**To:** Design
**Subject:** Kick-off, tracked orchard tiller

Fruit growers with narrow rows want one small machine that digs fertiliser trenches and later sprays the same trees, with nobody riding on it. We will build a remote-controlled tracked orchard tiller of 35 hp, with a ditching rotor and an air-blast sprayer.

**Work**
- Trench at least 250 mm wide and 250 mm deep.
- Creep at 0.4 km/h or slower for digging; travel at 2.5 km/h or faster.
- Carry 240 kg of spray liquid and reach trees 4 m to either side.
- Climb and hold on a 15 degree slope, fully loaded.

**Limits**
- At most 1,300 mm wide, 1,800 mm high and 3,200 mm long, for the rows, the branches and the growers' trailers.
- At most 1,100 kg with the spray tank empty.
- At most 40 kPa on the ground when full.

**Control and safety**
- Steering, stopping, lifting and spraying by radio from at least 50 m. Everything must also work by hand for someone walking alongside.
- Loss of signal stops the machine and holds it.
- Openings in the spray fan's guards to ISO 13857.
- People lean on bodywork: its frame takes 300 N anywhere.

**Conditions**
Mud, stones, dust, wet leaves and spray chemicals. Owners adjust and repair it with ordinary spanners.

**Business**
We plan 300 a year. Works cost should stay near 5,500 dollars, tooling included.

**Shop and suppliers**
We are an ordinary farm-machinery maker: welding, machining, sheet and tube work, gear cutting and painting in house. Within reach are foundries for iron and aluminium, forges, stampers, plastic and rubber moulders, heat treaters, spring makers, electronics assemblers and the usual dealers in engines, hydraulics and drive parts.

**Design reasoning**

## What the soil asks of the drive

My mass budget is 850 kg dry, but adding up the pieces gives nearer 980 kg, so I size on 980. With 240 kg of liquid that is 1,220 kg, or 6.0 kN per track.

The track has a 72 mm pitch and the sprocket eight teeth: 576 mm per turn, 91.7 mm radius. I design for 600 N m per sprocket, a pull of 6.5 kN. That exceeds a track's share of the weight, so the tracks slip first. A 15 degree slope needs 1,220 x 9.81 x sin 15° = 3.1 kN, or 284 N m for both sprockets.

Digging wants power at the rotor while the machine creeps; spraying wants travel and a fan. The two jobs never coincide.

## Five choices that fix the layout

| Question | Chosen | Alternative | Why it loses |
|---|---|---|---|
| Travel drive | Sliding gears, hand-shifted | Hydrostatic: 600 N m at 14 MPa needs 270 cm³ per motor, 39 L/min for both at 2.5 km/h | Cost aim; needs a large pump and a cooler |
| Steering | A dog clutch and cone brake per track | Differential with brakes | The track with less grip limits both |
| Rotor drive | Chain case between two cutters | Case at one side | At 250 mm depth the case's walls, 190 mm in radius, run 150 mm below ground, in the trench's solid side |
| Fan drive | Own 4.5 kW petrol engine | Shaft from the diesel | The crank lies across, the fan shaft lengthwise: a bevel box and another clutch |
| Tank | Above the diesel | Behind the body | Puts 240 kg behind the last roller |

The sprocket axle is at the front, the diesel amidships and both tools at the rear.

## From 2,200 rpm to a crawl

Three B belts halve engine speed to 1,100 rpm. Three forward gears and a range pair follow, then 16/51 and 14/51 reductions.

- First, low: 10.1 rpm at the sprocket, 0.35 km/h.
- Third, high: 91 rpm, 3.1 km/h.

In third high, 1,200 N m at the sprockets needs 1,200 / 12.1 = 99 N m at the clutch, say 115 with losses. Nine springs press the dry plate with 3.2 kN; two faces at 0.3 friction and 78 mm radius hold about 150 N m. At rated engine torque the belts deliver 224 N m, so the clutch slips first. In the low gears it still passes far more than the tracks can use: only track slip spares the final gears, and a jammed track could break them. A slipping hub in each sprocket, set just above 600 N m, must prevent that; it has still to be worked out.

Each final pinion carries 165 N m at 28 mm radius, 5.9 kN. Over a 27 mm face at module 4 the root stress is about 5,900 / (27 x 4 x 0.3) = 180 MPa, moderate for case-hardened teeth.

## Turning and holding

A fork draws one pinion out of its dogs, then presses its cone into the side cover. The actuator's 2,500 N, less 200 N of spring, gives about 58 N m in oil at 0.1 friction, or 212 N m at the sprocket. On the slope one track needs 142 N m.

The parking brake is spring-applied, 60 N m, on the range shaft: 60 x 51/16 x 51/14 = 697 N m at the sprockets. It sits after the gear selection, so it holds in neutral too.

## Keeping the tracks on

Driving forward, the tight run passes round the rear idler, which sees 2 x 6.5 = 13 kN at the design pull. The recoil spring is preloaded by 23 mm at 425 N/mm, 9.8 kN. It would then yield about 8 mm of its 18 mm travel. Nuts on the stem set tension.

## Digging without disturbing the belts

The lift arms swing about the tool shaft. With a pivot only 50 mm away, the belt pulley would move 48 mm over the 57 degree swing.

The rotor turns at 2,200 / 2 x 15/44 = 375 rpm with 657 N m at rated engine torque. The tool clutch slips at 160 N m, which limits chain pull to 939 / 0.134 = 7.0 kN; a duplex 12A chain breaks at about 60 kN. Twelve hooked blades span 304 mm. Two shares slit the ridge ahead of the chain case.

The 50 mm cylinder lifts by its rod side: 17.6 kN at 134 mm, the shortest lever, is nearly 2.4 kN m.

## Materials and processes at 300 a year

| Pieces | Material | Process and what it asks |
|---|---|---|
| Chassis, body frame, rack | S235 | Sawn tube, laser-cut plate, welded; sleeves where bolts cross tubes |
| Hood, panels, guards | S235, mostly 2 mm | Laser, bent or rolled; no press tools |
| Lift arms, hitch plates | S355 | Laser-cut |
| Gear case | Cast iron | Sand cast round one core; draft, with risers and chills at heavy bosses |
| Caps, covers | Cast iron | Turned from bar |
| Gears | 16MnCr5 | Turned, hobbed, case-hardened |
| Transmission shafts | 42CrMo4 | Turned; most hardened and ground |
| Rollers, idlers | C45 | Turned |
| Sprockets, blades, shares | 450 HB wear steel | Laser-cut; blades and shares ground |
| Fuel tank halves | DC01 | Deep drawn |
| Spray tank | HDPE | Rotationally moulded |
| Nozzle ring | Stainless 304 | Bent tube, turned sockets |

Bought complete: engines, tracks, pumps, cylinder, valve, actuators, brake, bearings, belts, chain and radio.

## Wires, hoses and two ways to drive

Radio relays work four actuators, the lift valve, tool clutch, brake and spray valve. Hand levers pull the same forks by Bowden wires. The stop button, key or lost signal stops both engines and applies the brake. A steering actuator goes out only while its relay is pulled in; at rest the relay draws it in again, on a feed that neither stop button nor key cuts. The control supply has a 30 A fuse; the starter has its own cable. The cylinder's hoses run back under the hood, and the fuel and spray lines keep to separate routes.

## Building and servicing it

1. Weld and paint chassis, body frame and rack.
2. Fit rollers, idlers and recoil springs.
3. Build the transaxle from the lowest shaft upwards, hang it by U-bolts and lay on the tracks.
4. Set in the engine with its oil pump; fit belts, ditcher and lift cylinder.
5. Add body frame, oil tank, valve, controls, loom and panels.
6. Bolt on rack and sprayer.

Screws set the jockey wheels, slots the sprayer's belts. The battery slides out rearward.

## Check against the brief

| Target | Verdict |
|---|---|
| 35 hp | Met: 26 kW diesel |
| Trench 250 x 250 mm | Missed: 304 wide and 321 deep at the cutters, but the 108 mm ridge between them is only slit, which leaves 196 mm cut; a wedge 84 mm wide must push it into the cutters, all but 12 mm a side, for 304 - 2 x 12 = 280 mm; its seat has to be worked out, as the shares' ground edges are only 1 mm wide; a clear trench is to be tested with the rotor's flap on, which may drag soil back in |
| 0.4 and 2.5 km/h | Met: 0.35 and 3.1 |
| 240 kg of liquid | Missed: it fits only with the tank filled almost to its lid, at about 245 L brimful, and may slop out; a tank 30 mm taller must add 13 L, for the 5% of free room a sprayer needs, and its form round ribs and neck has to be worked out; carried at rest, shock to be tested |
| Reach 4 m | To be tested |
| 15 degree slope | Pull and brake suffice; tipping to be tested |
| 1,300 x 1,800 x 3,200 mm | Met: 1,170 x 1,610, or 1,640 with the taller tank, x about 2,870 |
| 1,100 kg | About 980 by addition; to be weighed |
| 40 kPa | Missed: 12.0 kN / (2 x 0.18 x 0.99 m) = 34 kPa is only the mean, and a centre of gravity 31 mm behind the track's middle already puts 40 kPa under the last roller; the full tank alone moves it back by 240 x 305 / 1,220 = 60 mm, and sprayer and ditcher add to that; wider tracks with the last roller further back are needed, sized from the weighed centre of gravity, though they turn harder; to be measured |
| Radio at 50 m, hand control | Receiver rated for 100 m; range to be tested; levers fitted |
| Stop and hold on lost signal | Engines stop and the brake goes on; a track caught between dogs and cone would stay free, so its actuator draws in within 11 / 8 = 1.4 s, and the spring shuts the six dogs within 576 x 14 / 51 / 6 = 26 mm more of track; a flat battery or a broken feed still leaves it free, so actuators that spring back without current must replace the self-locking ones; to be tested |
| Fan guards | Met: 8 mm slots at least 20 mm from the blades, 9.7 mm slots at least 80 mm |
| 300 N on the frame | The sill's 673 mm overhang gives 202 N m, about 140 MPa at its bolt hole, before the weight of tanks and panels, which must be added to the sum; to be tested |
| Mud, spray, spanners | Seals and adjusters fitted; wear to be tested |
| 5,500 dollars | Not costed; gears, panels without press tools and bought units serve it, but quotes, shop hours and tooling must be added up before release |

Weak spots, accepted where no change is named:

- The rack's left legs stand on a console rail spanning 1.4 m. The full tank puts about 80 MPa in it at rest; a threefold shock reaches yield unless the bolted skin helps. A post under the front leg must take the load down to the sill; the rear leg stands 65 mm from the corner post. At 650 N a leg, the front post would put 763 N near the middle of the sill's 692 mm span: 132 N m, or 50 MPa, and 150 MPa at a threefold shock. How the post passes the console floor and leaves the control box its way out has to be worked out.
- The gear case clears the ground by only 228 - 113 - 8 = 107 mm.
- Gears, reverse included, are changed by hand only.
- The cone brake cannot hold a track against full pull. Whether it still turns the full machine in heavy soil has to be calculated, then tried; if not, it needs a larger cone.
- The rotor hood is open to the rear: its guarding is missed, and bystanders must keep away. A hinged flap, stopped short of the blades, must close it down to the soil, and a switch on the lift must release the tool clutch when the rotor is raised. The flap's length and fold and the switch's angle have to be worked out together, as the hood's rear edge stands 600 mm above the soil when the blades first touch it and 40 mm at full depth.
- The sprayer needs a second fuel.

Open points, not yet in the model below:

- Release waits for the wedge between the shares, the rotor's flap and switch, the leg post, the taller tank, new tracks, the sprockets' slipping hubs and the spring-return steering actuators.

design.py (build123d, millimetres) builds the pieces and their assembly, and ends with product, the parts list, where each made piece names the folder of its shop programs. Its other words: bodies: what moves as one, the first standing still; joins: how the copies of a body hold; joints: a tree, each at 0 in the pose drawn; stops: copies that meet at the end of a range; loops: pins that close a linkage; couples: gears, screws, belts and cables; followers: pushed along until they touch; rolls: how it runs on the floor; springs: their two ends; cables: drawn only; order: each copy with the way it comes from, and how far; show: about six seconds of the product at work; along: threaded on before the wire is fixed; digs: goes into the ground; carries: the load of its use; yearly: how many are made in a year; spec: the ratings, loads, sizes and flows of such a product; drives: what moves each axis; tools: tool points with their payload; tolerances: datums, sizes and fits that matter, by piece. Part 1 of 7:

FILE: design.py
"""Remote-controlled tracked orchard tiller, 35 hp, with ditching rotor and air-blast sprayer.

x runs to the machine's left, y to its rear; the sprocket axle lies over y = 0.
Frame members and panels that occur once are drawn from that datum, so that they share their bolt patterns.
"""
import math

from build123d import *


def polar(radius, angle, about=(0, 0)):
    return (about[0] + radius * math.cos(math.radians(angle)), about[1] + radius * math.sin(math.radians(angle)))


def heading(a, b):
    return math.degrees(math.atan2(b[1] - a[1], b[0] - a[0]))


def on_x(x, y, z, way=1, turn=0):
    """A place whose z points along x; its y points up."""
    return Plane((x, y, z), x_dir=(0, way, 0), z_dir=(way, 0, 0)).location * Rot(0, 0, turn)


def on_y(x, y, z, way=1, turn=0):
    return Plane((x, y, z), x_dir=(-way, 0, 0), z_dir=(0, way, 0)).location * Rot(0, 0, turn)


def on_z(x, y, z, way=1, turn=0):
    return Plane((x, y, z), x_dir=(1, 0, 0), z_dir=(0, 0, way)).location * Rot(0, 0, turn)


def ring(radius, count, z=0, first=0):
    return [on_z(*polar(radius, first + k * 360 / count), z) for k in range(count)]


SIDES = (-1, 1)  # right, left
PITCH = {3: 0.5, 4: 0.7, 5: 0.8, 6: 1, 8: 1.25, 10: 1.5, 12: 1.75, 14: 2, 16: 2, 20: 2.5}
HEXAGON = {6: (10, 4, 5.2), 8: (13, 5.3, 6.8), 10: (16, 6.4, 8.4), 12: (18, 7.5, 10.8), 14: (21, 8.8, 12.8), 16: (24, 10, 14.8),
           20: (30, 12.5, 18)}  # flats, head, nut
B6008, B6204, B6205, B6206, B6208 = (40, 68, 15), (20, 47, 14), (25, 52, 15), (30, 62, 16), (40, 80, 18)  # ISO 15 ball bearings
SEAT, TIGHT, PLAY = 0.01, 0.04, 0.06  # on shafts: k5 bearing seat, press fit, running fit
WHEEL_BORE = B6204[1] - 0.03  # P7, where the outer ring turns
COVER_BORE = B6206[1] + 0.02  # H7: a steering cover slides by hand over its bearing's outer ring, which stands still
CLOSURE = 0.06  # a bronze bush is bored so much over size, and closes as it is pressed in
KEYS = {20: (5, 5, 2.5), 22: (6, 6, 3.5), 35: (10, 8, 5)}  # DIN 6885: width, height, depth in the shaft; 20 mm as on small engines
WEB_HOLE, SMALL_WEB_HOLE = 42, 30  # lightening holes in pulleys and gears

# Tracks 180 x 72 x 43 and running gear
TRACK_X, TRACK_W, LINKS, LINK_PITCH, TREADS = 410, 180, 43, 72, 36
CORD_IN, CORD_OUT, TREAD_TOP = 10, 6, 28  # from the cord line
AXLE = (0, 228)
SPROCKET_TEETH, SPROCKET_T = 8, 12
SPROCKET_R = SPROCKET_TEETH * LINK_PITCH / 2 / math.pi - CORD_IN
ROLLER_R, ROLLER_W, ROLLER_Y = 65, 110, [55 + 330 * k for k in range(4)]
ROLLER_Z = TREAD_TOP + CORD_IN + ROLLER_R
ROLLER_HUB, ROLLER_RIM = 60, (31, 49)  # each rim runs beside the track's guide horns
WHEEL_SEAT = 24  # depth for a bearing, its circlip and its seal
WHEEL_GROOVE = (49.5, 1.85)  # DIN 472 for a 47 bore
IDLER, IDLER_R, IDLER_W, IDLER_TRAVEL = (1210, 222), 85, 64, 60
TOP_ROLLER, TOP_ROLLER_R, TOP_POST_X = (612, 274.3), 34, 30
BEAM_W, BEAM_T, BEAM_LOW, BEAM_TOP = 140, 5, 72, 192
TRACK_WHEELS = [(*AXLE, SPROCKET_R), (ROLLER_Y[0], ROLLER_Z, ROLLER_R), (ROLLER_Y[-1], ROLLER_Z, ROLLER_R), (*IDLER, IDLER_R)]
ROLLERS = [(s * TRACK_X, y, ROLLER_Z) for s in SIDES for y in ROLLER_Y]
IDLERS = [(s * TRACK_X, *IDLER) for s in SIDES]
WHEEL_ENDS = [on_x(x + e * w / 2, y, z, -e) for wheels, w in ((ROLLERS, ROLLER_W), (IDLERS, IDLER_W)) for x, y, z in wheels for e in SIDES]
YOKE_BAR, YOKE_R, YOKE_L = (10, 50), 12, 132
YOKE_Y, YOKE_W, ANCHOR_Y, ANCHOR_T, RECOIL_L, STEM_D, STEM_THREAD, STEM_TAIL = 1100, 68, 672, 15, 198, 20, 400, 75
GUIDE_OFF, GUSSET_OFF, GUSSET_H, SEAT_T = 49, 50, 70, 8  # idler guides and spring guards stand this far each side of the track's middle
GUIDE_FOOT, GUIDE_BELLY, GUIDE_TIP = (20, 28), (105, 48), 24  # length and half heights: an idler guide is deepest where its slot ends
RECOIL_TRAVEL = 18  # the spring seats then meet
RECOIL_FREE = 221  # the spring goes in at this length, and its nut then preloads it
RECOIL_SPRING = (90, 18, RECOIL_L, RECOIL_FREE, 6.75)  # outside, wire, fitted and free length, active coils; pre-set, its 9.8 kN hold the idler until the track slips

# Chassis
CROSS_Y, CROSS_W, CROSS_T, CROSS_HALF = (220, 990), 100, 3, 460
RAIL_X, RAIL_W, RAIL_LOW, RAIL_TOP, RAIL_Y = 224, 60, 272, 352, (-70, 1200)
RAIL_IN = RAIL_X - RAIL_W / 2
OUTRIGGER, OUTRIGGER_T, OUTRIGGER_Y, MUD_ROOM_Z = 40, 20, (300, 992), 380
TUBE_D, U_BOLT_X, U_BOLT_D, TORQUE_ARM_T = 88, 38, 12, 8
U_BOLT_R, U_BOLT_TOP = (TUBE_D + U_BOLT_D) / 2, RAIL_TOP + 27 - AXLE[1]
U_BOLTS = [s * RAIL_X + e * U_BOLT_X for s in SIDES for e in SIDES]

# Transaxle: gears as (module, teeth, shift) and their shafts as (y, z)
FIRST, SECOND, THIRD = ((3, 18, 0), (3, 42, 0)), ((3, 22, 0), (3, 38, 0)), ((3, 29, 0), (3, 31, 0))
REVERSE, LOW, HIGH = ((3, 36, 0), (3, 20, 0)), ((3, 15, 0.12), (3, 60, -0.12)), (SECOND[1], (3, 37, 0))
CENTRE, FINAL = ((4, 16, 0.1), (4, 51, -0.1)), ((4, 14, 0.2), (4, 51, -0.2))
SPLINE, AXLE_SPLINE, ROTOR_SPLINE, BACKLASH = (1, 28, 0), (1.5, 24, 0), (1.5, 30, 0), 0.06
QUENCH = 0.04  # more room on each flank of a splined bore, which moves in hardening


def centres(a, b):
    return a[0] * (a[1] + b[1]) / 2


def meshed(pair, driver, follower, turn=0):
    """The follower's angle at which its teeth stand in the driver's gaps."""
    line = heading(driver, follower)
    return line + 180 + 180 / pair[1][1] - (turn - line) * pair[0][1] / pair[1][1]


STEER = polar(centres(*FINAL), 112.5, AXLE)
RANGE = polar(centres(*CENTRE), 115, STEER)
COUNTER = polar(centres(*LOW), 10, RANGE)
INPUT = polar(centres(*FIRST), 18, COUNTER)
IDLE_COSINE = (centres(*REVERSE) ** 2 + centres(*FIRST) ** 2 - centres(FIRST[0], REVERSE[1]) ** 2) / 2 / centres(*REVERSE) / centres(*FIRST)
IDLE_ANGLE = math.degrees(math.acos(IDLE_COSINE))
IDLE = polar(centres(*REVERSE), heading(COUNTER, INPUT) - IDLE_ANGLE, COUNTER)
STEER_TURN = heading(STEER, AXLE)
BULL_TURN = meshed(FINAL, STEER, AXLE, STEER_TURN)
PINION_TURN = meshed(CENTRE[::-1], STEER, RANGE, STEER_TURN)
HIGH_TURN, SECOND_TURN, IDLE_TURN = meshed(HIGH, COUNTER, RANGE), meshed(SECOND[::-1], COUNTER, INPUT), meshed(REVERSE, COUNTER, IDLE)
LOW_TURN, THIRD_TURN = meshed(LOW, COUNTER, RANGE), meshed(THIRD[::-1], COUNTER, INPUT)
FIRST_TURN = meshed((REVERSE[1], FIRST[0]), IDLE, INPUT, IDLE_TURN)
FIRST_WHEEL_TURN = meshed(FIRST, INPUT, COUNTER, FIRST_TURN)
FACE, SHIFT, GROOVE, SPIGOT, SPIGOT_D = 15, 17, 9, 6, 38  # tooth width, stroke to neutral, fork groove, cluster spigot
REVERSE_X, FIRST_X, THIRD_X, SECOND_X, LOW_X = -92, -58, -41, 17, 75  # right faces of the countershaft's gears
CENTRE_W, DOGS, DOG_D, DOG_H, DOG_ANGLE, STEER_STROKE = 18, 6, 47, 7, 25, 10
STEER_D, CENTRE_BORE, PINION_NECK = 35, 36, 46
GEAR_CLAMPS = [polar(60, 90 + 180 * k) for k in range(2)]  # hold the centre gear on the mill
PINION_X, BULL_X, BULL_W, CONE_X, CONE_ANGLE, STEER_END = 9.2, 27, 27, 80, 8, 122
STEERING_SPRING = (45, 3.5, STEER_END - CONE_X - 9, 52, 3)
CASE_IN, CASE_WALL, CASE_X, CASE_TOP, CASE_Y, CASE_LID_T = 95, 7, 110, 610, (-217, 146), 5
SHOULDER_X, CAP_PILOT = 98, 3  # the shafts' bearings stand out of the case and centre their caps
CASE_ROOM = [(*AXLE, 113), (CASE_Y[1] - 56, 450, 56), (CASE_Y[1] - 20, 660, 20), (CASE_Y[0] + 20, 660, 20), (CASE_Y[0] + 21, 362, 21)]
ROD_D, FORK_T, BOSS_L, LINK_T = 14, 8, 20, 10
STEER_ROD_D, STEER_ROD, STEER_FORK_T, ROD_CAP_D, ROD_CAP_END = 18, (-122, 116), 12, 25, 140
RODS = {"first": (-45, 578), "second": (-85, 578), "range": (-165, 578), "right": (-165, 385), "left": (-196, 362)}
FORK_X = {"first": FIRST_X - SHIFT + FACE + 0.5, "second": SECOND_X - GROOVE + 0.5, "range": SECOND_X + FACE + 0.5, "right": -CONE_X,
          "left": CONE_X - STEER_FORK_T}
BOSS_X = {**{name: x - BOSS_L for name, x in FORK_X.items()}, "first": FORK_X["first"] + FORK_T, "right": FORK_X["right"] + STEER_FORK_T}
ROD_END = {"first": 148, "second": 165, "range": 131}
NOTCHES = {"first": (-1, 0, 1), "second": (0, 1, 2), "range": (-2, -1, 0)}
ROD_L, DETENT_X = 280, 102.5
ROD_SEAL_X, ROD_COLLAR, DOG_POINT = 104, 5, (5.5, 2.5)  # the steering forks' screws have a dog point, which enters the rod so far
STEER_ACTUATORS = [on_x(-s * CASE_X, *RODS[name], -s, 90 - 16 * s) for name, s in zip(("right", "left"), SIDES)]  # each pushes its rod in line
STEER_ACTUATOR_L, STEER_ACTUATOR_HOLES, PLUNGER_GAP = 170, ring(33, 2, 8), 1
STEER_ACTUATOR_BOLTS = [seat * hole for seat in STEER_ACTUATORS for hole in STEER_ACTUATOR_HOLES]
CAPS = [on_x(s * CASE_X, *at, s, 90 - 20 * s) for s, at in ((-1, RANGE), (1, RANGE), (-1, COUNTER), (1, COUNTER), (-1, INPUT), (1, INPUT))]
COVERS, TUBES = [on_x(s * CASE_X, *STEER, s) for s in SIDES], [on_x(s * CASE_X, *AXLE, s) for s in SIDES]
CAP_HOLES, COVER_HOLES, TUBE_HOLES = ring(34.5, 3, 10), ring(49, 4, 10, 0), ring(59, 6, 12, 0)
BRAKE_NECK, BRAKE_FACE, BRAKE_D, BRAKE_BORE, BRAKE_HUB, BRAKE_KEY_L = 17, 29, 165, 22, (2, 32), 25
BRAKE, BRAKE_HOLES = CAPS[0] * Pos(0, 0, BRAKE_FACE), ring(72.5, 3, 58, 60)  # spring-applied brake size 14: 3 x M8 on 145
BRAKE_KEY_X, BRAKE_FLANGE_SCREWS = -CASE_X - BRAKE_FACE - sum(BRAKE_HUB) / 2, [Pos(0, 0, 10) * hole for hole in CAP_HOLES]
AXLE_BEARING_X, TUBE_END = (82, 342), 373
CASE_LID_BOLTS = [on_z(s * 108, y, CASE_TOP + 1 + CASE_LID_T) for s in SIDES for y in (-205, -120, -10, 130)]
CASE_LID_BOLTS += [on_z(0, y, CASE_TOP + 1 + CASE_LID_T) for y in (CASE_Y[0] - 11, CASE_Y[1] + 11)]
PAD_Y, GUARD_T = -196, 4
GUARD_TAP = 17  # depth of the pad's threads
GUARD_BOLTS = [on_y(x, PAD_Y - GUARD_T, 272, -1) for x in (-62, 0, 62)]
DRAIN, OIL_LEVEL, BREATHER = on_x(-CASE_X, 0, 135, -1), on_x(-CASE_X, INPUT[0], 436, -1), on_z(-50, -150, CASE_TOP + 1 + CASE_LID_T)
IDLER_PIN_END = on_x(-CASE_X, *IDLE, -1)  # a bolt and washer draw the reverse idler's pin against its shoulder

# Clutch, belts and engine
RELEASE_X, CLUTCH_X, PLATE_X, DISC_X, WEB_X, CLUTCH_END, RELEASE_TRAVEL = 131, 173, 195, 209, 217, 247, 2.6
CLUTCH_HOLES, CLUTCH_SPRINGS, DRIVE_PINS = ring(105, 6), ring(72, 9), ring(48, 3, 0, 20)
CLUTCH_COVER_D, CLUTCH_BACK = 230, 236
DISC_SPLINE, DISC_HUB_X, HOB_ROOM = (1, 23, -0.1), WEB_X - 22, 16
CLUTCH_SPRING = (24, 3.5, PLATE_X + 8 - CLUTCH_X, 37, 3.5)
FORK_PIVOT, FORK_TAIL, FORK_SPAN = (149, INPUT[0], 455), 225, 68
FORK_BOLTS = [on_x(CASE_X + 6, INPUT[0] + e * 10, 432) for e in SIDES]
BELT_B, BELT_A, BELT_XPB = (17, 11, 4.2), (13, 8, 3.3), (16.3, 13, 3.5)  # ISO 4184: width, height, pitch line under the top
DRIVE_BELT_X, TOOL_BELT_X = (186, 205, 224), (249, 268)
ENGINE_PD, CLUTCH_PD, TOOL_CLUTCH_PD, TOOL_PD = 125, 250, 140, 280
# A jockey wheel runs on the back of each drive's slack side, and a screw pushes its axle along a slot
JOCKEY_D, JOCKEY_W, JOCKEY_HUB, JOCKEY_POST_T, JOCKEY_SLOT, JOCKEY_BRIDGE = 100, 58, 66, 15, (30, 45), 60  # slot: to fit belts, and to take them up
DRIVE_JOCKEY, TOOL_JOCKEY = (DRIVE_BELT_X[1], 400, 562), (259, 930, 450)
CRANK, ENGINE_FOOT, CRANK_END = (713, 500), 295, 281
ENGINE_BOLTS = [on_z(x, CRANK[0] + e * 110, ENGINE_FOOT + 22) for e in SIDES for x in (-160, 62)]
COIL_BOLT = on_x(CRANK_END + 5, CRANK[0], 325)
OIL_PUMP = on_x(-135, 713, 560, -1)
OIL_PUMP_HOLES = ring(53, 2, 12)

# Tool lift and ditcher
TOOL, ARM_L, ARM_ANGLE, LIFT_RANGE = (1261, 520), 608, -10, (-55, 2)
ROTOR = polar(ARM_L, ARM_ANGLE, TOOL)
ARM_X, ARM_T, HITCH_T, BUSH_D, CASE_R = 30, 8, 12, 85, (70, 158)
ARM = on_x(0, *TOOL, 1, ARM_ANGLE)  # x along the arms, z across the machine
HORN, RAM_ANCHOR, RAM_LENGTHS, RAM_BEAM, RAM_BEAM_W, LUG_T = polar(330, 26), (1250, 835), (388, 588), (1192, 870), 60, 12
RAM_PORTS = (62, 108)
BEAM_END_T, BEAM_BOLTS = 10, [(RAM_BEAM[0] + e * 46, RAM_BEAM[1]) for e in SIDES]
RAM_PIN = polar(math.hypot(*HORN), heading((0, 0), HORN) + ARM_ANGLE, TOOL)
ARM_POSTS = [(x, e * y) for x, y in ((130, 104), (410, 145), (726, 127)) for e in SIDES]
FLANGE_T, FLANGE_POSTS = 10, [polar(86, 80 + 50 * k) for k in range(5)]
HOUSING_HOLES, CHAIN_OIL = ring(58, 4, 8, 45), (330, 0)
CHAIN_PITCH, CHAIN_ROWS, CHAIN_LINKS, CHAIN_TEETH = 19.05, 22.78, 94, (15, 44)  # ISO 606 12A-2
HUB_NOSE, TOOL_BEARING_X, TOOL_FLOAT, TRUNNION_END, TOOL_PULLEY_X = 16, 200, 1, 215, 236  # the left bearing locates the shaft, the right one floats
TOOL_TAIL, TOOL_END, TOOL_DISH = TRUNNION_END + 2, TOOL_PULLEY_X + 22, 236  # the shaft ends in the pulley's dish
TOOL_SHAFT_D, TOOL_SPLINE_X, CHAIN_PINION_X = 41, 31, 25  # between the bearings; half lengths of the spline and of the pinion's hub
CHAIN_GROOVE = (45.5, 1.85)  # DIN 471 for a 48 shaft, in the spline's teeth only
CASE_LEAN = math.degrees(math.asin((CASE_R[1] - CASE_R[0]) / ARM_L))
CASE_FLOOR = Rot(0, 0, -CASE_LEAN) * Pos(0, 3 - CASE_R[0])  # inside of the chain case under the slack run: x along it, y up
SLIPPER, SLIPPER_T = [(55, 0), (120, 0), (250, 10.5), (380, 10.5), (400, 6)], 1.5
SLIPPER_BOLTS, SLIPPER_SCREW = [on_y(x, SLIPPER_T, 0) for x in (70, 100)], on_y(300, 0, 0, -1)
CHAIN_R = [CHAIN_PITCH / 2 / math.sin(math.pi / n) for n in CHAIN_TEETH]
ROTOR_R, ROTOR_HUB_X, ROTOR_DISC_X, BLADES, BLADE_T, BLADE_HOLES = 290, 68, 100, 6, 6, (105, 145)
BLADE_EDGE, BLADE_BEVEL, BLADE_ANGLE, HOOK_EDGE, HOOK_BEVEL = 36, (160, 260), 30, 25, (26, 54)
SHARE, SHARE_L, SHARE_T, SHARE_ANGLE = on_z(442, -168, 0, 1, -12), 355, 8, 45
HITCH_BOLTS, TAKE_UP = [(1090, 312), (1170, 312)], 10  # slots give the skirts and the sprayer's belts this much either way
STAY_BOLT, CRUSH_D, SMALL_CRUSH_D = (1250, 925), 20, 16  # welded sleeves keep the bolts from crushing the tubes
HITCH_CLAMPS = [(TOOL[0] - 10, TOOL[1] + e * 90) for e in SIDES]  # hold the plate on the mill
ROTOR_HOOD = [(404, 240), (415, 285), (500, 388), (602, 425), (705, 375)]
ROTOR_HOOD_W, HOOD_STAY_HOLES = 520, [(577, 174), (637, 172)]
SKIRT, SKIRT_HOLES = on_z(361, -73, 0, 1, -32), [(0, 225 * k) for k in range(3)]

# Body frame, hood and console
BAR, SHEET, FRONT, REAR = 30, 2, -388, 1040
BAR_WALL, HOOD_RAIL_WALL = 3, 2
BODY_X, CONSOLE_IN, CONSOLE_X = 279, 315, 485  # middles of the bars
SILL_Z, CONSOLE_Z, SHOULDER_Z = 407, 623, 671
HOOD_X, HOOD_LOW, HOOD_TOP, HOOD_R, BROW = BODY_X + BAR / 2, 658, 800, 60, -450
SKIN_X, SKIN_LOW, SKIN_TOP, SKIN_REAR, SKIN_R = CONSOLE_X + BAR / 2, 378, CONSOLE_Z + BAR / 2, 1130, 90
FLOOR_Z = SILL_Z + BAR / 2 + 3
LAMPS = [on_y(s * 207, FRONT - SHEET, 710, -1) for s in SIDES]
LAMP_SCREW = on_z(0, 57, 2)
VENT_Z, VENT_SIZE = (456, 522, 588), (236, 18)
PANEL_BOLTS = [on_y(x, FRONT - SHEET, z, -1)
               for x, z in ((-275, 637), (275, 637), (-275, 409), (275, 409), (275, 541), (300, 403), (410, 403), (435, 623), (0, 778))]
HOOD_BOLTS = [on_x(s * (HOOD_X + SHEET), y, SHOULDER_Z, s) for s in SIDES for y in (FRONT + BAR / 2, 200, 600, 990)]
SKIN_BOLTS = [on_x(SKIN_X + SHEET, y, z) for z in (SILL_Z, CONSOLE_Z) for y in (-320, 100, 520, 940)]
TOP_BOLTS = [on_z(x, y, SKIN_TOP + SHEET) for x in (CONSOLE_IN, CONSOLE_X) for y in (-340, 130, 540)] + [on_z(400, REAR - BAR / 2, SKIN_TOP + SHEET)]
BACK_BOLTS = [on_y(x, REAR + SHEET, z) for x, z in ((-BODY_X, 470), (-140, SHOULDER_Z), (140, SHOULDER_Z))]
GROMMET = on_y(130, REAR + SHEET, 745)
SILL_BOLTS = [on_z(x, y, SILL_Z + BAR / 2) for x in (-BODY_X, CONSOLE_X) for y in OUTRIGGER_Y]
BELT_GUARD_X, BELT_GUARD_R = (205, 380), 156
BELT_GUARD_BOLTS = [on_y(398, SKIN_REAR + 2 * SHEET, z) for z in (420, 600)]
LID_X, LID_Y, HINGE_X, HINGE_Y = (-205, 195), (-370, 500), -212, (-270, 65, 400)
HINGE_Z = HOOD_TOP + 7
CATCHES = [on_z(150, y, HOOD_TOP + SHEET) for y in (-335, 170, 320)]
CATCH_SCREWS = [on_z(0, e * 15, 2) for e in SIDES] + [on_z(70, e * 15, 0) for e in SIDES]
CATCH_TRAVEL = 9
SWITCH_Z, GAUGE_Y, KEY_Y, STOP_Y = 714, 110, 250, 340
SELECTOR_Y, HAND_THROTTLE_Y = [50 - 40 * k for k in range(5)], -250  # radio or hand, park, lamps, tool, spray
SELECTORS, HAND_THROTTLE = [on_x(HOOD_X + SHEET, y, SWITCH_Z) for y in SELECTOR_Y], on_x(HOOD_X + SHEET, HAND_THROTTLE_Y, SWITCH_Z)
PANEL_Y, AERIAL = (KEY_Y, STOP_Y, *SELECTOR_Y, HAND_THROTTLE_Y), on_z(438, 1075, SKIN_TOP + SHEET)

# Levers and remote control
LEVER_X, LEVER_Z, LEVER_D, LEVER_HUB, LEVER_OFF, SELECT, GATE = 380, 540, 14, 30, 22, 20, (-7.1, 7.9)
PIVOT_X, GEAR_GRIP_Z, STEER_GRIP_Z, WIRE_Z = LEVER_X + LEVER_OFF, 863, 760, 25
LEVER_Y = {"second": -265, "right": -66, "left": 25}
PIVOT_Y = (LEVER_Y["second"] - LEVER_HUB / 2, LEVER_Y["left"] + LEVER_HUB / 2 + 0.5)
LINK_Z, LINK_LANES, GUIDE_X = 452.5, {"first": LEVER_Y["second"] + SELECT + 5, "second": LEVER_Y["second"] - 5}, 424
GUIDE_BOLTS = [on_z(CONSOLE_X, y, SILL_Z + BAR / 2 + 6) for y in (-285, -225)]
EYE_Z, EYE_REACH, HANGER_X, HANGER_Z, STOP_T = 565, 18, CONSOLE_IN + BAR / 2, 568, 10  # the steering levers' wires run inboard
EYE_Y = {"right": LEVER_Y["right"] + EYE_REACH, "left": LEVER_Y["left"] - EYE_REACH}
STEER_SLOT = 63  # lets a steering lever go to 30 degrees; its cone touches at 20
GATE_LANE, GATE_CROSSING = 15, (390, 406)  # the gear lever changes lanes in neutral only
CLUTCH_LEVER, CLUTCH_DROOP, CLUTCH_REACH, CLUTCH_TAIL = (236.8, -406, 491), 4, 236, 31
CLUTCH_BLOCK = Pos(*CLUTCH_LEVER) * Rot(CLUTCH_DROOP, 0, 0) * Plane((0, 0, 0), x_dir=(0, 0, 1), z_dir=(0, -1, 0)).location
STOP_SCREWS = [on_y(BODY_X - BAR / 2 - 6, -442, z, -1) for z in (456, 506)]
CLUTCH_BRACKET_BOLTS = [on_x(BODY_X - BAR / 2 - 12, FRONT + BAR / 2, z, -1) for z in (464, 505)]
REST_PIN = Pos(BODY_X - BAR / 2, *CLUTCH_LEVER[1:]) * Rot(CLUTCH_DROOP, 0, 0) * on_x(0, 22, LEVER_D / 2 + 4 - LEVER_OFF)  # over the lever's tail
ACTUATORS = [on_z(-50, INPUT[0], CASE_TOP + 1 + CASE_LID_T, 1, 90), on_z(433, 480, FLOOR_Z)]  # clutch, throttle
ACTUATOR_HOLES, CLUTCH_SWITCH_OFF = [on_z(e * 26, 0, 4) for e in SIDES], 22
# A steering actuator brings its cone to the seat with this much of its 20 mm and pushes on until its force cut-off; the others stop at end switches
STROKES = {"right": STEER_STROKE + PLUNGER_GAP, "left": STEER_STROKE + PLUNGER_GAP, "clutch": 6.5, "throttle": 20}
VALVE, CONTROL_BOX, OIL_TANK = on_z(400, 600, FLOOR_Z), on_z(400, 830, FLOOR_Z), on_z(-210, 175, FLOOR_Z + 3)
VALVE_HOLES = [on_z(e * 42, 0, 8) for e in SIDES]
BOX_HOLES = [on_z(0, e * 141, 4) for e in SIDES]
OIL_TANK_HOLES = [on_z(0, e * 165, 4) for e in SIDES]
ACTUATOR_BOLTS = [ACTUATORS[0] * hole for hole in ACTUATOR_HOLES]
FLOOR_BOLTS = [ACTUATORS[1] * hole for hole in ACTUATOR_HOLES] + [CONTROL_BOX * hole for hole in BOX_HOLES]
VALVE_BOLTS, SHELF_BOLTS = [VALVE * hole for hole in VALVE_HOLES], [OIL_TANK * hole for hole in OIL_TANK_HOLES]
VALVE_LEVER, VALVE_GRIP = (400, 530, 560), 110
BOARD_SIZE, BOARD_HOLES = (110, 222), [(e * 50, f * 106) for e in SIDES for f in (-1, 0, 1)]
BOARD, BOX_H = Pos(0, 0, 13), 75
TERMINALS, SUPPLY, HEADER, HAND_PLUG = [(-39, 22 * k - 88) for k in range(8)], (-28, 98), (26, 84), (18, 100)
BOX_SCREWS = [on_z(e * 59, f * 123, BOX_H + 4) for e in SIDES for f in SIDES]
GLANDS = [on_x(-66, 22 * k - 99, 56, -1) for k in range(10)] + [on_y(x, 130, 56) for x in (-38, -18, 18, 38)]

# Fuel tank, air cleaner and battery
FUEL, FUEL_SIZE, FUEL_R, FUEL_DEEP, FUEL_T = (-339, -126, 553), (505, 284), 45, (40, 75), 1
STRAP_Y, EAR_Z = (FUEL[1] - 118, FUEL[1] + 118), (724, 372)
NECK, NECK_LEAN, NECK_L, NECK_D, NECK_T = (-370, 60, FUEL[2] + FUEL_SIZE[1] / 2), 24, 115, 40, 1.5
FUEL_TAP = on_z(-370, -275, FUEL[2] - FUEL_SIZE[1] / 2, -1)
CLEANER, CLEANER_POST_Y, HOSE_Y, OUTLET_Z, INTAKE_Z = (-420, 310, 535), 400, 450, 738, 510
HOSE_ENDS = [(CLEANER[0] - 22, OUTLET_Z), (-228, INTAKE_Z)]
HOSE_CLIPS = [on_x(x - 7, HOSE_Y, z, -1, 90) for x, z in HOSE_ENDS]
CLEANER_BOLTS = [on_x(-HOOD_X - 4, CLEANER_POST_Y, z, -1) for z in (570, 635)]
BATTERY_X, BATTERY_Y, BATTERY_Z = -585, (517, 1034), (537, 751)
BATTERY_BOLTS = [on_x(BATTERY_X - 5, y, 729, -1) for y in (575, 1000)]
BATTERY, BATTERY_SIZE, LEDGE = Pos(-465, 775, BATTERY_Z[0]), (175, 353, 190), 10.5  # EN 50342-2 size L5 with B13 foot
POLES, BATTERY_CLAMPS = [on_z(58, e * 140, 168) for e in SIDES], [BATTERY * on_z(0, e * 189, 16, 1, 90 - 90 * e) for e in SIDES]

# Rack and sprayer
RACK, RACK_X, RACK_Y, RACK_TOP, RACK_END = 40, (-600, 560), (590, 1080), 945, 1918
LEG_X, LONG_LEG_Y = (-580, 482), (650, 960)
STRINGER_X = RAIL_IN + RACK / 2
FOOT_BOLTS = [on_z(CONSOLE_X, y, SKIN_TOP + SHEET + 6) for y in (605, 805, 1000)]
CRADLE_X, CRADLE_Y, CRADLE_ANGLE, CRADLE_T, CRADLE_TOP = 366, (520, 1190), 50, 3, 1258
TANK = (0, sum(CRADLE_Y) / 2, RACK_TOP)
TANK_SIZE = (716, 644, 620)
TANK_WALL = 5
RIB_X = (-143, -48, 48, 143)
RIB_W = 50
RIB_H = 4
TANK_NECK = 633
TANK_PLUG = on_x(-TANK_SIZE[0] / 2, 0, 380, -1)
TANK_OUTLET = on_y(215, TANK_SIZE[1] / 2, 110)
TANK_RETURN = on_y(RIB_X[-1], TANK_SIZE[1] / 2 + RIB_H, 110)
TANK_PANEL, RIB_SLOPE, TANK_MOUTH, TANK_LID_SCREWS = 4, 22, 210, ring(122, 8, TANK_NECK + 4)
PLAQUE, PLAQUE_H, LID_RIBS = (185, 265, 430, 500), 0.6, 12
DECK_Z = RACK_TOP + 6
FAN_Z, FAN_R, SHROUD_R, FAN_Y, SHROUD_L, OUTLET_GAP = 1190, 320, 270, RACK_END + 12, 160, 90
OUTLET_Y, SHROUD_T, SHROUD_SEAM = FAN_Y + 4 + SHROUD_L, 1.5, 0.1
DEFLECTOR, DEFLECTOR_T, DEFLECTOR_R = [(0, 0), (70, 0), (230, 65), (FAN_R, 65)], 1.5, 40
FAN_GUARD_T, GUARD_PITCH, GUARD_BAR, GUARD_SPOKES = 4, 12, 4, 12  # ISO 13857: 8 mm slots stand 20 from the blades
OUTLET_GUARD_R, OUTLET_GUARD_L, OUTLET_SPANS, OUTLET_WEB = 276, OUTLET_GAP - 0.5, 120, 0.5  # the webs' half angle
OUTLET_EDGE = 7  # ISO 13857: 10 mm slots stand 80 from the blades
FAN_POSTS, FAN_GUARD_HOLES = ring(306, 6, 0, 0), ring(288, 4, FAN_GUARD_T, 0)
PIPE_R, PIPE_D, PIPE_T, PIPE_ENDS, NOZZLE_ANGLES = 290, 16, 2, (-70, 250), [-22 + 32 * k for k in range(8)]
SOCKET_L, SOCKET_PITCH = 20, 1.5  # nozzles M14 x 1.5, hose end M16 x 1.5
PETROL, PETROL_SHAFT_Z, PUMP, PUMP_SHAFT_Z = (-300, 1640, DECK_Z + 12), 106, (240, 1640, DECK_Z), 125
PETROL_FEET, SLIDE_X, SLIDE_Y = (-66, 96), (-108, 138), (37, 113)
PETROL_NUTS = [Pos(*PETROL) * on_z(x, y, 15) for x in PETROL_FEET for y in SLIDE_Y]
SLIDE_BOLTS = [Pos(*PETROL) * on_z(x, y, 0) for x in SLIDE_X for y in SLIDE_Y]
PUMP_BOLTS = [on_z(PUMP[0] + x, PUMP[1] + y, DECK_Z + 15) for x in (-70, 70) for y in (20, 170)]
PILLOW_Y, PILLOW_H, PEDESTAL_X = (1680, 1880), 36.5, 80  # UCP205
PILLOW_BOLTS = [on_z(e * 52.5, y, FAN_Z - PILLOW_H + 15) for y in PILLOW_Y for e in SIDES]
FAN_BELT_Y, PUMP_BELT_Y, PETROL_PD, FAN_PD, PUMP_PD, IMPELLER_Y = 1617, 1598, 100, 150, 200, 1990
SHIELD, SHIELD_Y, SHIELD_T = [(365, 1165), (45, 1282), (-45, 1282), (-375, 1110)], 1572, 1.5
SHIELD_BOLTS = [on_z(s * STRINGER_X, SHIELD_Y - 17, RACK_TOP + SHIELD_T) for s in SIDES]

# Rivet nuts in the tubes, each under what its bolt holds
GRIPS = [(SHEET, PANEL_BOLTS[:-1] + HOOD_BOLTS + SKIN_BOLTS + TOP_BOLTS + BACK_BOLTS), (SHEET + 6, FOOT_BOLTS), (4, CLEANER_BOLTS), (12, CLUTCH_BRACKET_BOLTS),
         (6, GUIDE_BOLTS), (SHIELD_T, SHIELD_BOLTS)]
RIVET_NUTS = [bolt * Pos(0, 0, -grip) for grip, bolts in GRIPS for bolt in bolts]


# ---------------------------------------------------------------- sketches and features

def path(points, closed=True):
    """Straight lines through points (x, y); a third number rounds that corner."""
    spots, corners = [Vector(*p[:2]) for p in points], []
    for k, (point, here) in enumerate(zip(points, spots)):
        if len(point) < 3:
            corners.append([here])
            continue
        back, on = (spots[k - 1] - here).normalized(), (spots[(k + 1) % len(spots)] - here).normalized()
        half = math.acos(back.dot(on)) / 2
        reach = point[2] / math.tan(half)
        corners.append([here + back * reach, here + (back + on).normalized() * point[2] * (1 / math.sin(half) - 1), here + on * reach])
    edges = []
    for k, corner in enumerate(corners):
        if len(corner) == 3:
            edges.append(Edge.make_three_point_arc(*corner))
        after = corners[(k + 1) % len(corners)][0]
        if (closed or k < len(corners) - 1) and (after - corner[-1]).length > 1e-6:
            edges.append(Edge.make_line(corner[-1], after))
    return Wire(edges)


def outline(*points):
    return Face(path(points))


def oblong(x0, x1, y0, y1, radius=0):
    return outline(*[(*p, radius) if radius else p for p in ((x0, y0), (x1, y0), (x1, y1), (x0, y1))])


def disc(d, at=(0, 0)):
    return Face(Wire.make_circle(d / 2, Plane((*at, 0))))


def band(wheels, grow=0):
    """A taut line round wheels (x, y, radius) that are listed anticlockwise; a wheel on its outside has a negative radius."""
    pairs = list(zip(wheels, wheels[1:] + wheels[:1]))
    normals = [heading(a, b) - math.degrees(math.acos((a[2] - b[2]) / math.dist(a[:2], b[:2]))) for a, b in pairs]
    edges = []
    for k, (a, b) in enumerate(pairs):
        sweep_angle = (normals[k] - normals[k - 1]) % 360 - 360 * (a[2] < 0)
        edges.append(Edge.make_three_point_arc(*[polar(a[2] + grow, normals[k - 1] + sweep_angle * f, a) for f in (0, 0.5, 1)]))
        edges.append(Edge.make_line(polar(a[2] + grow, normals[k], a), polar(b[2] + grow, normals[k], b)))
    return Wire(edges)


def hull(*wheels, grow=0):
    return Face(band(list(wheels), grow))


def folded(points, t, radius):
    """The section of a bent sheet that lies to the left of points; a third number is that bend's own inside radius."""
    spots = [Vector(*p[:2]) for p in points]
    ways = [(b - a).normalized() for a, b in zip(spots, spots[1:])]
    lefts = [Vector(-w.Y, w.X) for w in ways]
    near, far = [points[0][:2]], [tuple(spots[0] + lefts[0] * t)[:2]]
    for k in range(1, len(spots) - 1):
        inside = points[k][2] if len(points[k]) > 2 else radius
        turns_left = ways[k - 1].cross(ways[k]).Z > 0
        mitre = (lefts[k - 1] + lefts[k]) * (t / (1 + lefts[k - 1].dot(lefts[k])))
        near.append((*points[k][:2], inside + t * turns_left))
        far.append((*tuple(spots[k] + mitre)[:2], inside + t * (not turns_left)))
    return outline(*near, points[-1][:2], tuple(spots[-1] + lefts[-1] * t)[:2], *far[::-1])


def teeth(gear):
    """Involute teeth of 20 degrees, the first on +x; gears have the hob's root fillet, splines a flat root."""
    module, count, shift = gear
    pitch, pressure = module * count / 2, math.radians(20)
    base, tip, root = pitch * math.cos(pressure), pitch + module * (1 + shift), pitch - module * (1.25 - shift)

    def half(r):
        roll = math.acos(min(base / r, 1))
        return math.degrees((math.pi / 2 + 2 * shift * math.tan(pressure) - BACKLASH) / count + math.tan(pressure) - pressure - math.tan(roll) + roll)

    blend = 0.44 * module if module >= 3 else 0
    low, edges = max(base, root + blend), []
    radii, foot = (low, 0.6 * low + 0.4 * tip, tip), min(half(low) + math.degrees(0.8 * blend / root), 170 / count)
    for k in range(count):
        a = k * 360 / count
        for e in SIDES:
            flank = [polar(r, a + e * half(r)) for r in radii]
            edges.append(Edge.make_three_point_arc(*flank))
            heel = polar(root + blend, a + e * half(low))
            if blend:
                edges.append(Edge.make_three_point_arc(polar(root, a + e * foot), polar(root + 0.3 * blend, a + e * (0.65 * half(low) + 0.35 * foot)), heel))
            if low > root + blend:
                edges.append(Edge.make_line(heel, flank[0]))
        edges.append(Edge.make_three_point_arc(*[polar(tip, a + e * half(tip)) for e in (-1, 0, 1)]))
        edges.append(Edge.make_three_point_arc(*[polar(root, a + b) for b in (foot, 180 / count, 360 / count - foot)]))
    return Face(Wire(edges))


def spline_bore(spline, turn=0):
    """Corners of the broached hole that slides on a spline."""
    module, count, _ = spline
    pitch = module * count / 2
    flank = [(pitch - 0.85 * module, 1.03 * module), (pitch, 0.83 * module), (pitch + 1.1 * module, 0.38 * module)]
    return [polar(r, k * 360 / count - turn + e * math.degrees((w + QUENCH) / r)) for k in range(count) for e in SIDES for r, w in flank[::-e]]


def slab(sketch, z0, z1, plane=Plane.XY, mode=Mode.ADD, taper=0):
    """Extrudes a sketch between two heights over a plane."""
    extrude(plane.offset(z0) * sketch, abs(z1 - z0), dir=plane.z_dir * math.copysign(1, z1 - z0), taper=taper, mode=mode)


def cut(sketch, z0, z1, plane=Plane.XY):
    slab(sketch, z0, z1, plane, Mode.SUBTRACT)


def block(x0, x1, y0, y1, z0, z1, radius=0, mode=Mode.ADD):
    slab(oblong(x0, x1, y0, y1, radius), z0, z1, mode=mode)


def boss(d, length, *places):
    with Locations(*places):
        Cylinder(d / 2, length, align=(Align.CENTER, Align.CENTER, Align.MIN))


def drill(d, depth, *places):
    """Holes that run down from each place, as a screw's shank does."""
    with Locations(*places):
        Cylinder(d / 2, depth, align=(Align.CENTER, Align.CENTER, Align.MAX), mode=Mode.SUBTRACT)


def tap(d, depth, *places):
    drill(d, depth, *places)
    drill(d - PITCH[d], depth + 3 * PITCH[d], *places)


def pierce(d, *points):
    """Holes through a plate that lies on z = 0."""
    drill(d, 60, *[on_z(*p, 30) for p in points])


def slots(d, z0, z1, *points):
    """Slots along x, in which a piece is set."""
    for x, y in points:
        cut(hull((x - TAKE_UP, y, d / 2), (x + TAKE_UP, y, d / 2)), z0, z1)


def steps(start, *lands):
    """Profile points (diameter, z) of lands, each given as (diameter, where it ends)."""
    ends = [start] + [z for _, z in lands]
    return [(d, z) for (d, _), a, b in zip(lands, ends, ends[1:]) for z in (a, b)]


def turned(outside, inside=None, edge=0.5):
    """Revolves about z what lies between two profiles (diameter, z); square outer corners get a lead-in chamfer."""
    inside = inside or [(0, outside[0][1]), (0, outside[-1][1])]
    spots = [Vector(d / 2, z) for d, z in outside + inside[::-1]]
    spots, corners = [p for k, p in enumerate(spots) if (p - spots[k - 1]).length > 1e-6], []
    for k, here in enumerate(spots):
        back, on = spots[k - 1] - here, spots[(k + 1) % len(spots)] - here
        square = edge and here.X > 0 and abs(back.dot(on)) < 1e-6 and on.cross(back).Z > 0 and min(back.length, on.length) > 2.5 * edge
        corners += [here + back.normalized() * edge, here + on.normalized() * edge] if square else [here]
    revolve(Plane.XZ * outline(*[(p.X, p.Y) for p in corners]), Axis.Z)


def keyseat(shaft, z, length):
    width, _, depth = KEYS[shaft]
    cut(oblong(-width / 2, width / 2, z - length / 2, z + length / 2, width / 2), shaft / 2 - depth, shaft, Plane.YZ)


def keyway_reach(shaft):
    return shaft / 2 + KEYS[shaft][1] - KEYS[shaft][2] + 0.3


def keyway(shaft, z0, z1):
    cut(oblong(0, keyway_reach(shaft), -KEYS[shaft][0] / 2, KEYS[shaft][0] / 2), z0, z1)


def vee_rim(pitch_d, belt, grooves, z0, z1):
    """Profile of a rim with ISO 4183 grooves."""
    top, depth = pitch_d + 2 * belt[2], belt[1] + 3
    low = belt[0] / 2 - depth * math.tan(math.radians(20))
    return [(top, z0), *[p for z in grooves
                         for p in ((top, z - belt[0] / 2), (top - 2 * depth, z - low), (top - 2 * depth, z + low), (top, z + belt[0] / 2))], (top, z1)]


def box_tube(w, h, wall, z0, z1, plane=Plane.XY):
    slab(oblong(-w / 2, w / 2, -h / 2, h / 2, wall), z0, z1, plane)
    cut(oblong(wall - w / 2, w / 2 - wall, wall - h / 2, h / 2 - wall), z0, z1, plane)


def along_x(y, z):
    return Plane(on_x(0, y, z))


def along_y(x, z):
    return Plane(on_y(x, 0, z))


# ---------------------------------------------------------------- standard parts

def make_sleeve(d, bore, length, edge=0.5):
    with BuildPart() as sleeve:
        turned(steps(0, (d, length)), steps(0, (bore, length)), edge)
    return sleeve.part


def make_washer(d, bore, t):
    return make_sleeve(d, bore, t, 0)


def make_spring(d, wire, length, *_):
    return make_sleeve(d, d - 2 * wire, length, 0)


def hexagon(flats):
    return outline(*[polar(flats / math.sqrt(3), 60 * k) for k in range(6)])


def make_bolt(d, length):
    with BuildPart() as bolt:
        slab(hexagon(HEXAGON[d][0]), 0, HEXAGON[d][1])
        slab(disc(d), -length, 0)
    return bolt.part


def make_flange_bolt(length):
    with BuildPart() as bolt:  # DIN 6921 M6
        turned([(6, -length), (6, 0), (14.2, 0), (14.2, 1.1), (9.6, 2.2)], edge=0)
        slab(hexagon(10), 1, 6.6)
    return bolt.part


def make_pan_screw(d, length, head, height):
    with BuildPart() as screw:
        turned([(d, -length), (d, 0), (head, 0), (head, height / 2), (0.65 * head, height)], edge=0)
        for a, b in ((d / 2, 0.4), (0.4, d / 2)):
            cut(oblong(-a, a, -b, b), height / 2, height)
    return screw.part


def make_set_screw(d, length):
    with BuildPart() as screw:
        turned([(0.6 * d, -length), (d, 0.2 * d - length), (d, 0)], edge=0)
        cut(hexagon(d / 2), -3, 0)
    return screw.part


def make_dog_screw():
    with BuildPart() as screw:  # ISO 4028 M8 x 12
        turned(steps(-12, (DOG_POINT[0], -8), (8, 0)), edge=0)
        cut(hexagon(4), -3, 0)
    return screw.part


def make_cap_screw(length):
    with BuildPart() as screw:  # ISO 4762 M8
        turned(steps(-length, (8, 0), (13, 8)), edge=0)
        cut(hexagon(6), 4, 8)
    return screw.part


def make_o_ring(bore, cord):
    with BuildPart() as seal:
        Torus((bore + cord) / 2, cord / 2)
    return seal.part


def make_nut(d, height=None):
    with BuildPart() as nut:
        slab(hexagon(HEXAGON[d][0]), 0, height or HEXAGON[d][2])
        pierce(d, (0, 0))
    return nut.part


def make_lock_nut(d):
    flats, _, height = HEXAGON[d]
    with BuildPart() as nut:
        slab(hexagon(flats), 0, height)
        slab(disc(0.87 * flats), height, height + max(0.3 * d, 1.8))
        pierce(d, (0, 0))
    return nut.part


def make_rivet_nut():
    with BuildPart() as nut:  # at its set length, without the folded collar and the sunk rim
        turned(steps(-11.5, (9, 0)), steps(-11.5, (6, -5), (7.2, 0)), 0)
    return nut.part


def make_adjuster():
    with BuildPart() as adjuster:
        slab(disc(8), -10, 10)
        slab(hexagon(13), 0, 4)  # lock nut
        slab(hexagon(10), 10, 20)
        pierce(4.6, (0, 0))
    return adjuster.part


def make_inner_ring(size):
    return make_washer(size[0] + 0.32 * (size[1] - size[0]), size[0], size[2])


def make_outer_ring(size):
    bore, d, width = size
    race, shield = d - 0.25 * (d - bore), bore + 0.32 * (d - bore) + 0.1
    with BuildPart() as outer:
        turned(steps(0, (d, width)), steps(0, (race, 0.6), (shield, width - 0.6), (race, width)), 0)
    return outer.part


def make_seal(shaft, d, width):
    with BuildPart() as seal:  # DIN 3760, open toward +z
        turned([(d, 0), (d, width), (d - 4, width), (d - 4, 2), (shaft + 4, 2), (shaft + 4, width - 1)],
               [(shaft + 1, 0), (shaft, width - 3), (shaft, width - 1)], 0)
    return seal.part


def make_circlip(d, bore, t):
    with BuildPart() as clip:
        turned(steps(0, (d, t)), steps(0, (bore, t)), 0)
        cut(oblong(-3, 3, -d, 0), 0, t)
    return clip.part


def make_key(shaft, length):
    width, height, depth = KEYS[shaft]
    with BuildPart() as key:
        slab(oblong(-width / 2, width / 2, -length / 2, length / 2, width / 2), shaft / 2 - depth, shaft / 2 - depth + height, Plane.YZ)
    return key.part


def make_belt(belt, a, b, jockey=None):
    """A V-belt round two pulleys (x, y, pitch radius); a jockey wheel bends in the run that leaves the first."""
    width, height, top = belt
    wheels = [a, (*jockey[1:], -JOCKEY_D / 2 - top), b] if jockey else [a, b]
    low, away = width / 2 - height * math.tan(math.radians(20)), heading(b, a) - math.degrees(math.acos((b[2] - a[2]) / math.dist(a[:2], b[:2])))
    start = Plane((*polar(a[2], away, a), 0), x_dir=(*polar(1, away), 0), z_dir=(*polar(1, away - 90), 0))
    with BuildPart() as loop:
        sweep(start * outline((top, -width / 2), (top, width / 2), (top - height, low), (top - height, -low)), band(wheels))
    return loop.part


def make_box_bar(size, wall, length):
    with BuildPart() as bar:
        box_tube(size, size, wall, 0, length)
    return bar.part

# ---------------------------------------------------------------- chassis and running gear

def make_track():
    cord = band(TRACK_WHEELS, CORD_IN)

    def station(distance):  # x along the track, y across it, z outward
        share = distance / cord.length % 1
        way = cord.tangent_at(share)
        return Plane(cord.position_at(share), x_dir=way, z_dir=(way.Y, -way.X, 0)).location

    foot = [(-22, 16), (20, 16), (20, 40), (8, 89), (-28, 89), (-16, 44), (-22, 38)]
    crown = [(-15, 20), (13, 20), (13, 36), (0, 86), (-19, 86), (-6, 40), (-15, 34)]
    lugs = [Solid.make_loft([Pos(0, 0, z) * path([(x, e * y) for x, y in points]) for points, z in ((foot, 0), (crown, TREAD_TOP))], ruled=True) for e in SIDES]
    horns = [Solid.extrude(Plane.XZ.offset(y) * outline((-13, -8), (13, -8), (5, -30), (-5, -30)), (0, -14, 0)) for y in (-28, 14)]
    with BuildPart() as track:
        slab(hull(*TRACK_WHEELS, grow=CORD_IN + CORD_OUT), -TRACK_W / 2, TRACK_W / 2)
        cut(hull(*TRACK_WHEELS), -TRACK_W / 2, TRACK_W / 2)
        add([station((k + side / 2) * cord.length / TREADS) * lug for k in range(TREADS) for side, lug in enumerate(lugs)])
        add([station((k + 0.5) * cord.length / LINKS) * horn for k in range(LINKS) for horn in horns])
        with Locations(*[station(k * cord.length / LINKS) for k in range(LINKS)]):
            Box(36, 22, 34, mode=Mode.SUBTRACT)  # sprocket windows between the iron cores
        for y in (ROLLER_Y[0], ROLLER_Y[-1]):
            cut(oblong(y - 60, y + 60, -10, 0), -TRACK_W, TRACK_W)  # treads flatten where they meet the ground
    return track.part


SPROCKET_TURN = heading(AXLE, tuple(band(TRACK_WHEELS).position_at(0)))


def make_sprocket():
    with BuildPart() as sprocket:
        with BuildSketch():
            Circle(SPROCKET_R)
            with PolarLocations(0, SPROCKET_TEETH):
                add(outline((SPROCKET_R - 6, -18), (SPROCKET_R + 17, -8, 6), (SPROCKET_R + 17, 8, 6), (SPROCKET_R - 6, 18)))
            with PolarLocations(54, 4):
                Circle(12, mode=Mode.SUBTRACT)
        extrude(amount=SPROCKET_T)
        cut(outline(*spline_bore(AXLE_SPLINE, SPROCKET_TURN)), 0, SPROCKET_T)
    return sprocket.part


def make_track_beam():
    half, y0, y1 = BEAM_W / 2, ROLLER_Y[0] - 27, ROLLER_Y[-1] + 27
    with BuildPart() as beam:
        slab(folded([(half, BEAM_LOW), (half, BEAM_TOP), (-half, BEAM_TOP), (-half, BEAM_LOW)], BEAM_T, 8), y0, y1, along_y(0, 0))
        side = outline((y0, BEAM_LOW, 15), (y1, BEAM_LOW, 15), (y1, 125), (y1 - 22, 150), (y1 - 22, 200), (y0 + 40, 200), (y0 + 40, 150), (y0, 125))
        slab(side, -half, half, Plane.YZ, Mode.INTERSECT)
        cut(oblong(-15, 15, 0, 110, 6), BEAM_TOP - BEAM_T, BEAM_TOP)  # room for the sprocket
        cut(oblong(-35, 35, ANCHOR_Y, ANCHOR_Y + RECOIL_FREE + 2 * SEAT_T + 2, 6), BEAM_TOP - BEAM_T, BEAM_TOP)  # and for the recoil spring
        drill(13, BEAM_W, *[on_x(half, y, ROLLER_Z) for y in ROLLER_Y])
        drill(16, BEAM_W, *[on_x(half, y + d, 92) for y in (ROLLER_Y[0], ROLLER_Y[2]) for d in (120, 210)])
    return beam.part


def make_front_cross_member():
    with BuildPart() as member:
        box_tube(CROSS_W, RAIL_LOW - BEAM_TOP, CROSS_T, -CROSS_HALF, CROSS_HALF, Plane.YZ)
        drill(6, 6, on_z(0, 0, (BEAM_TOP - RAIL_LOW) / 2, -1))  # vent
    return member.part


def make_rear_cross_member():
    with BuildPart() as member:
        box_tube(CROSS_W, RAIL_LOW - BEAM_TOP, CROSS_T, -CROSS_HALF, CROSS_HALF, Plane.YZ)
        drill(STEM_D + 0.25, CROSS_W, *[on_y(s * TRACK_X, CROSS_W / 2, IDLER[1] - (BEAM_TOP + RAIL_LOW) / 2) for s in SIDES])
    return member.part


def make_cross_cap():
    with BuildPart() as cap:
        block(-48, 48, -38, 38, 0, 4, 2)
    return cap.part


def make_rail():
    with BuildPart() as rail:
        box_tube(RAIL_W, RAIL_TOP - RAIL_LOW, 4, *RAIL_Y, along_y(0, (RAIL_LOW + RAIL_TOP) / 2))
        drill(CRUSH_D + 0.25, RAIL_W, *[on_x(RAIL_W / 2, *at) for at in HITCH_BOLTS])
        drill(SMALL_CRUSH_D + 0.25, 6, on_x(RAIL_W / 2, CRANK[0], COIL_BOLT.position.Z))
    return rail.part


def make_rail_sleeve():
    return make_sleeve(CRUSH_D, 13, RAIL_W, 0)


def make_thread_bush():
    return make_sleeve(SMALL_CRUSH_D, 8, 16, 0)


def make_sill_sleeve():
    return make_sleeve(SMALL_CRUSH_D, 10, BAR, 0)


def make_right_outrigger():
    with BuildPart() as outrigger:
        box_tube(OUTRIGGER, OUTRIGGER, 4, -HOOD_X, -RAIL_IN, along_x(0, RAIL_TOP + OUTRIGGER / 2))
        drill(SMALL_CRUSH_D + 0.25, 6, on_z(-BODY_X, 0, RAIL_TOP + OUTRIGGER))
    return outrigger.part


def make_left_outrigger():
    side, seat, top, sill = RAIL_X + RAIL_W / 2, RAIL_TOP + OUTRIGGER, FLOOR_Z - 5, CONSOLE_X - BAR / 2 - 4
    with BuildPart() as outrigger:  # cranked, so that mud and stones on the track pass under it
        slab(outline((RAIL_IN, RAIL_TOP), (side, RAIL_TOP), (side, 310), (300, 345, 20), (312, MUD_ROOM_Z, 10), (SKIN_X - 1, MUD_ROOM_Z), (SKIN_X - 1, seat),
                     (sill, seat, 4), (sill - 20, top, 10), (305, top, 10), (282, seat, 10), (RAIL_IN, seat, 10)), -OUTRIGGER_T / 2, OUTRIGGER_T / 2, Plane.XZ)
        drill(8, seat - MUD_ROOM_Z, on_z(CONSOLE_X, 0, seat))
    return outrigger.part


def make_engine_bearer():
    with BuildPart() as bearer:
        block(-RAIL_IN, RAIL_IN, -35, 35, -18, 0)
        pierce(14, *[(bolt.position.X, 0) for bolt in ENGINE_BOLTS[:2]])
    return bearer.part


def wheel_bore(width):
    shoulder, (groove, groove_w) = width / 2 - WHEEL_SEAT, WHEEL_GROOVE
    clip = shoulder + B6204[2]
    return steps(-width / 2, (WHEEL_BORE, -clip - groove_w), (groove, -clip), (WHEEL_BORE, -shoulder), (41, shoulder),
                 (WHEEL_BORE, clip), (groove, clip + groove_w), (WHEEL_BORE, width / 2))


def make_roller():
    inner, outer = ROLLER_RIM
    with BuildPart() as roller:
        turned(steps(-ROLLER_W / 2, (ROLLER_HUB, -outer), (2 * ROLLER_R, -inner), (ROLLER_HUB, inner), (2 * ROLLER_R, outer), (ROLLER_HUB, ROLLER_W / 2)),
               wheel_bore(ROLLER_W), 1)
    return roller.part


def make_idler():
    with BuildPart() as idler:
        turned(steps(-IDLER_W / 2, (66, -12), (2 * IDLER_R, 12), (66, IDLER_W / 2)), wheel_bore(IDLER_W), 1)
        drill(24, 24, *ring(60, 6, 12, 30))
    return idler.part


def make_wheel_axle(length, wheel):
    shoulder = wheel / 2 - WHEEL_SEAT
    with BuildPart() as axle:
        turned(steps(-length / 2, (20 + SEAT, -shoulder), (24, shoulder), (20 + SEAT, length / 2)))
        tap(12, 22, *[on_z(0, 0, e * length / 2, e) for e in SIDES])
    return axle.part


def make_roller_axle():
    return make_wheel_axle(BEAM_W - 2 * BEAM_T, ROLLER_W)


def make_idler_axle():
    return make_wheel_axle(YOKE_W, IDLER_W)
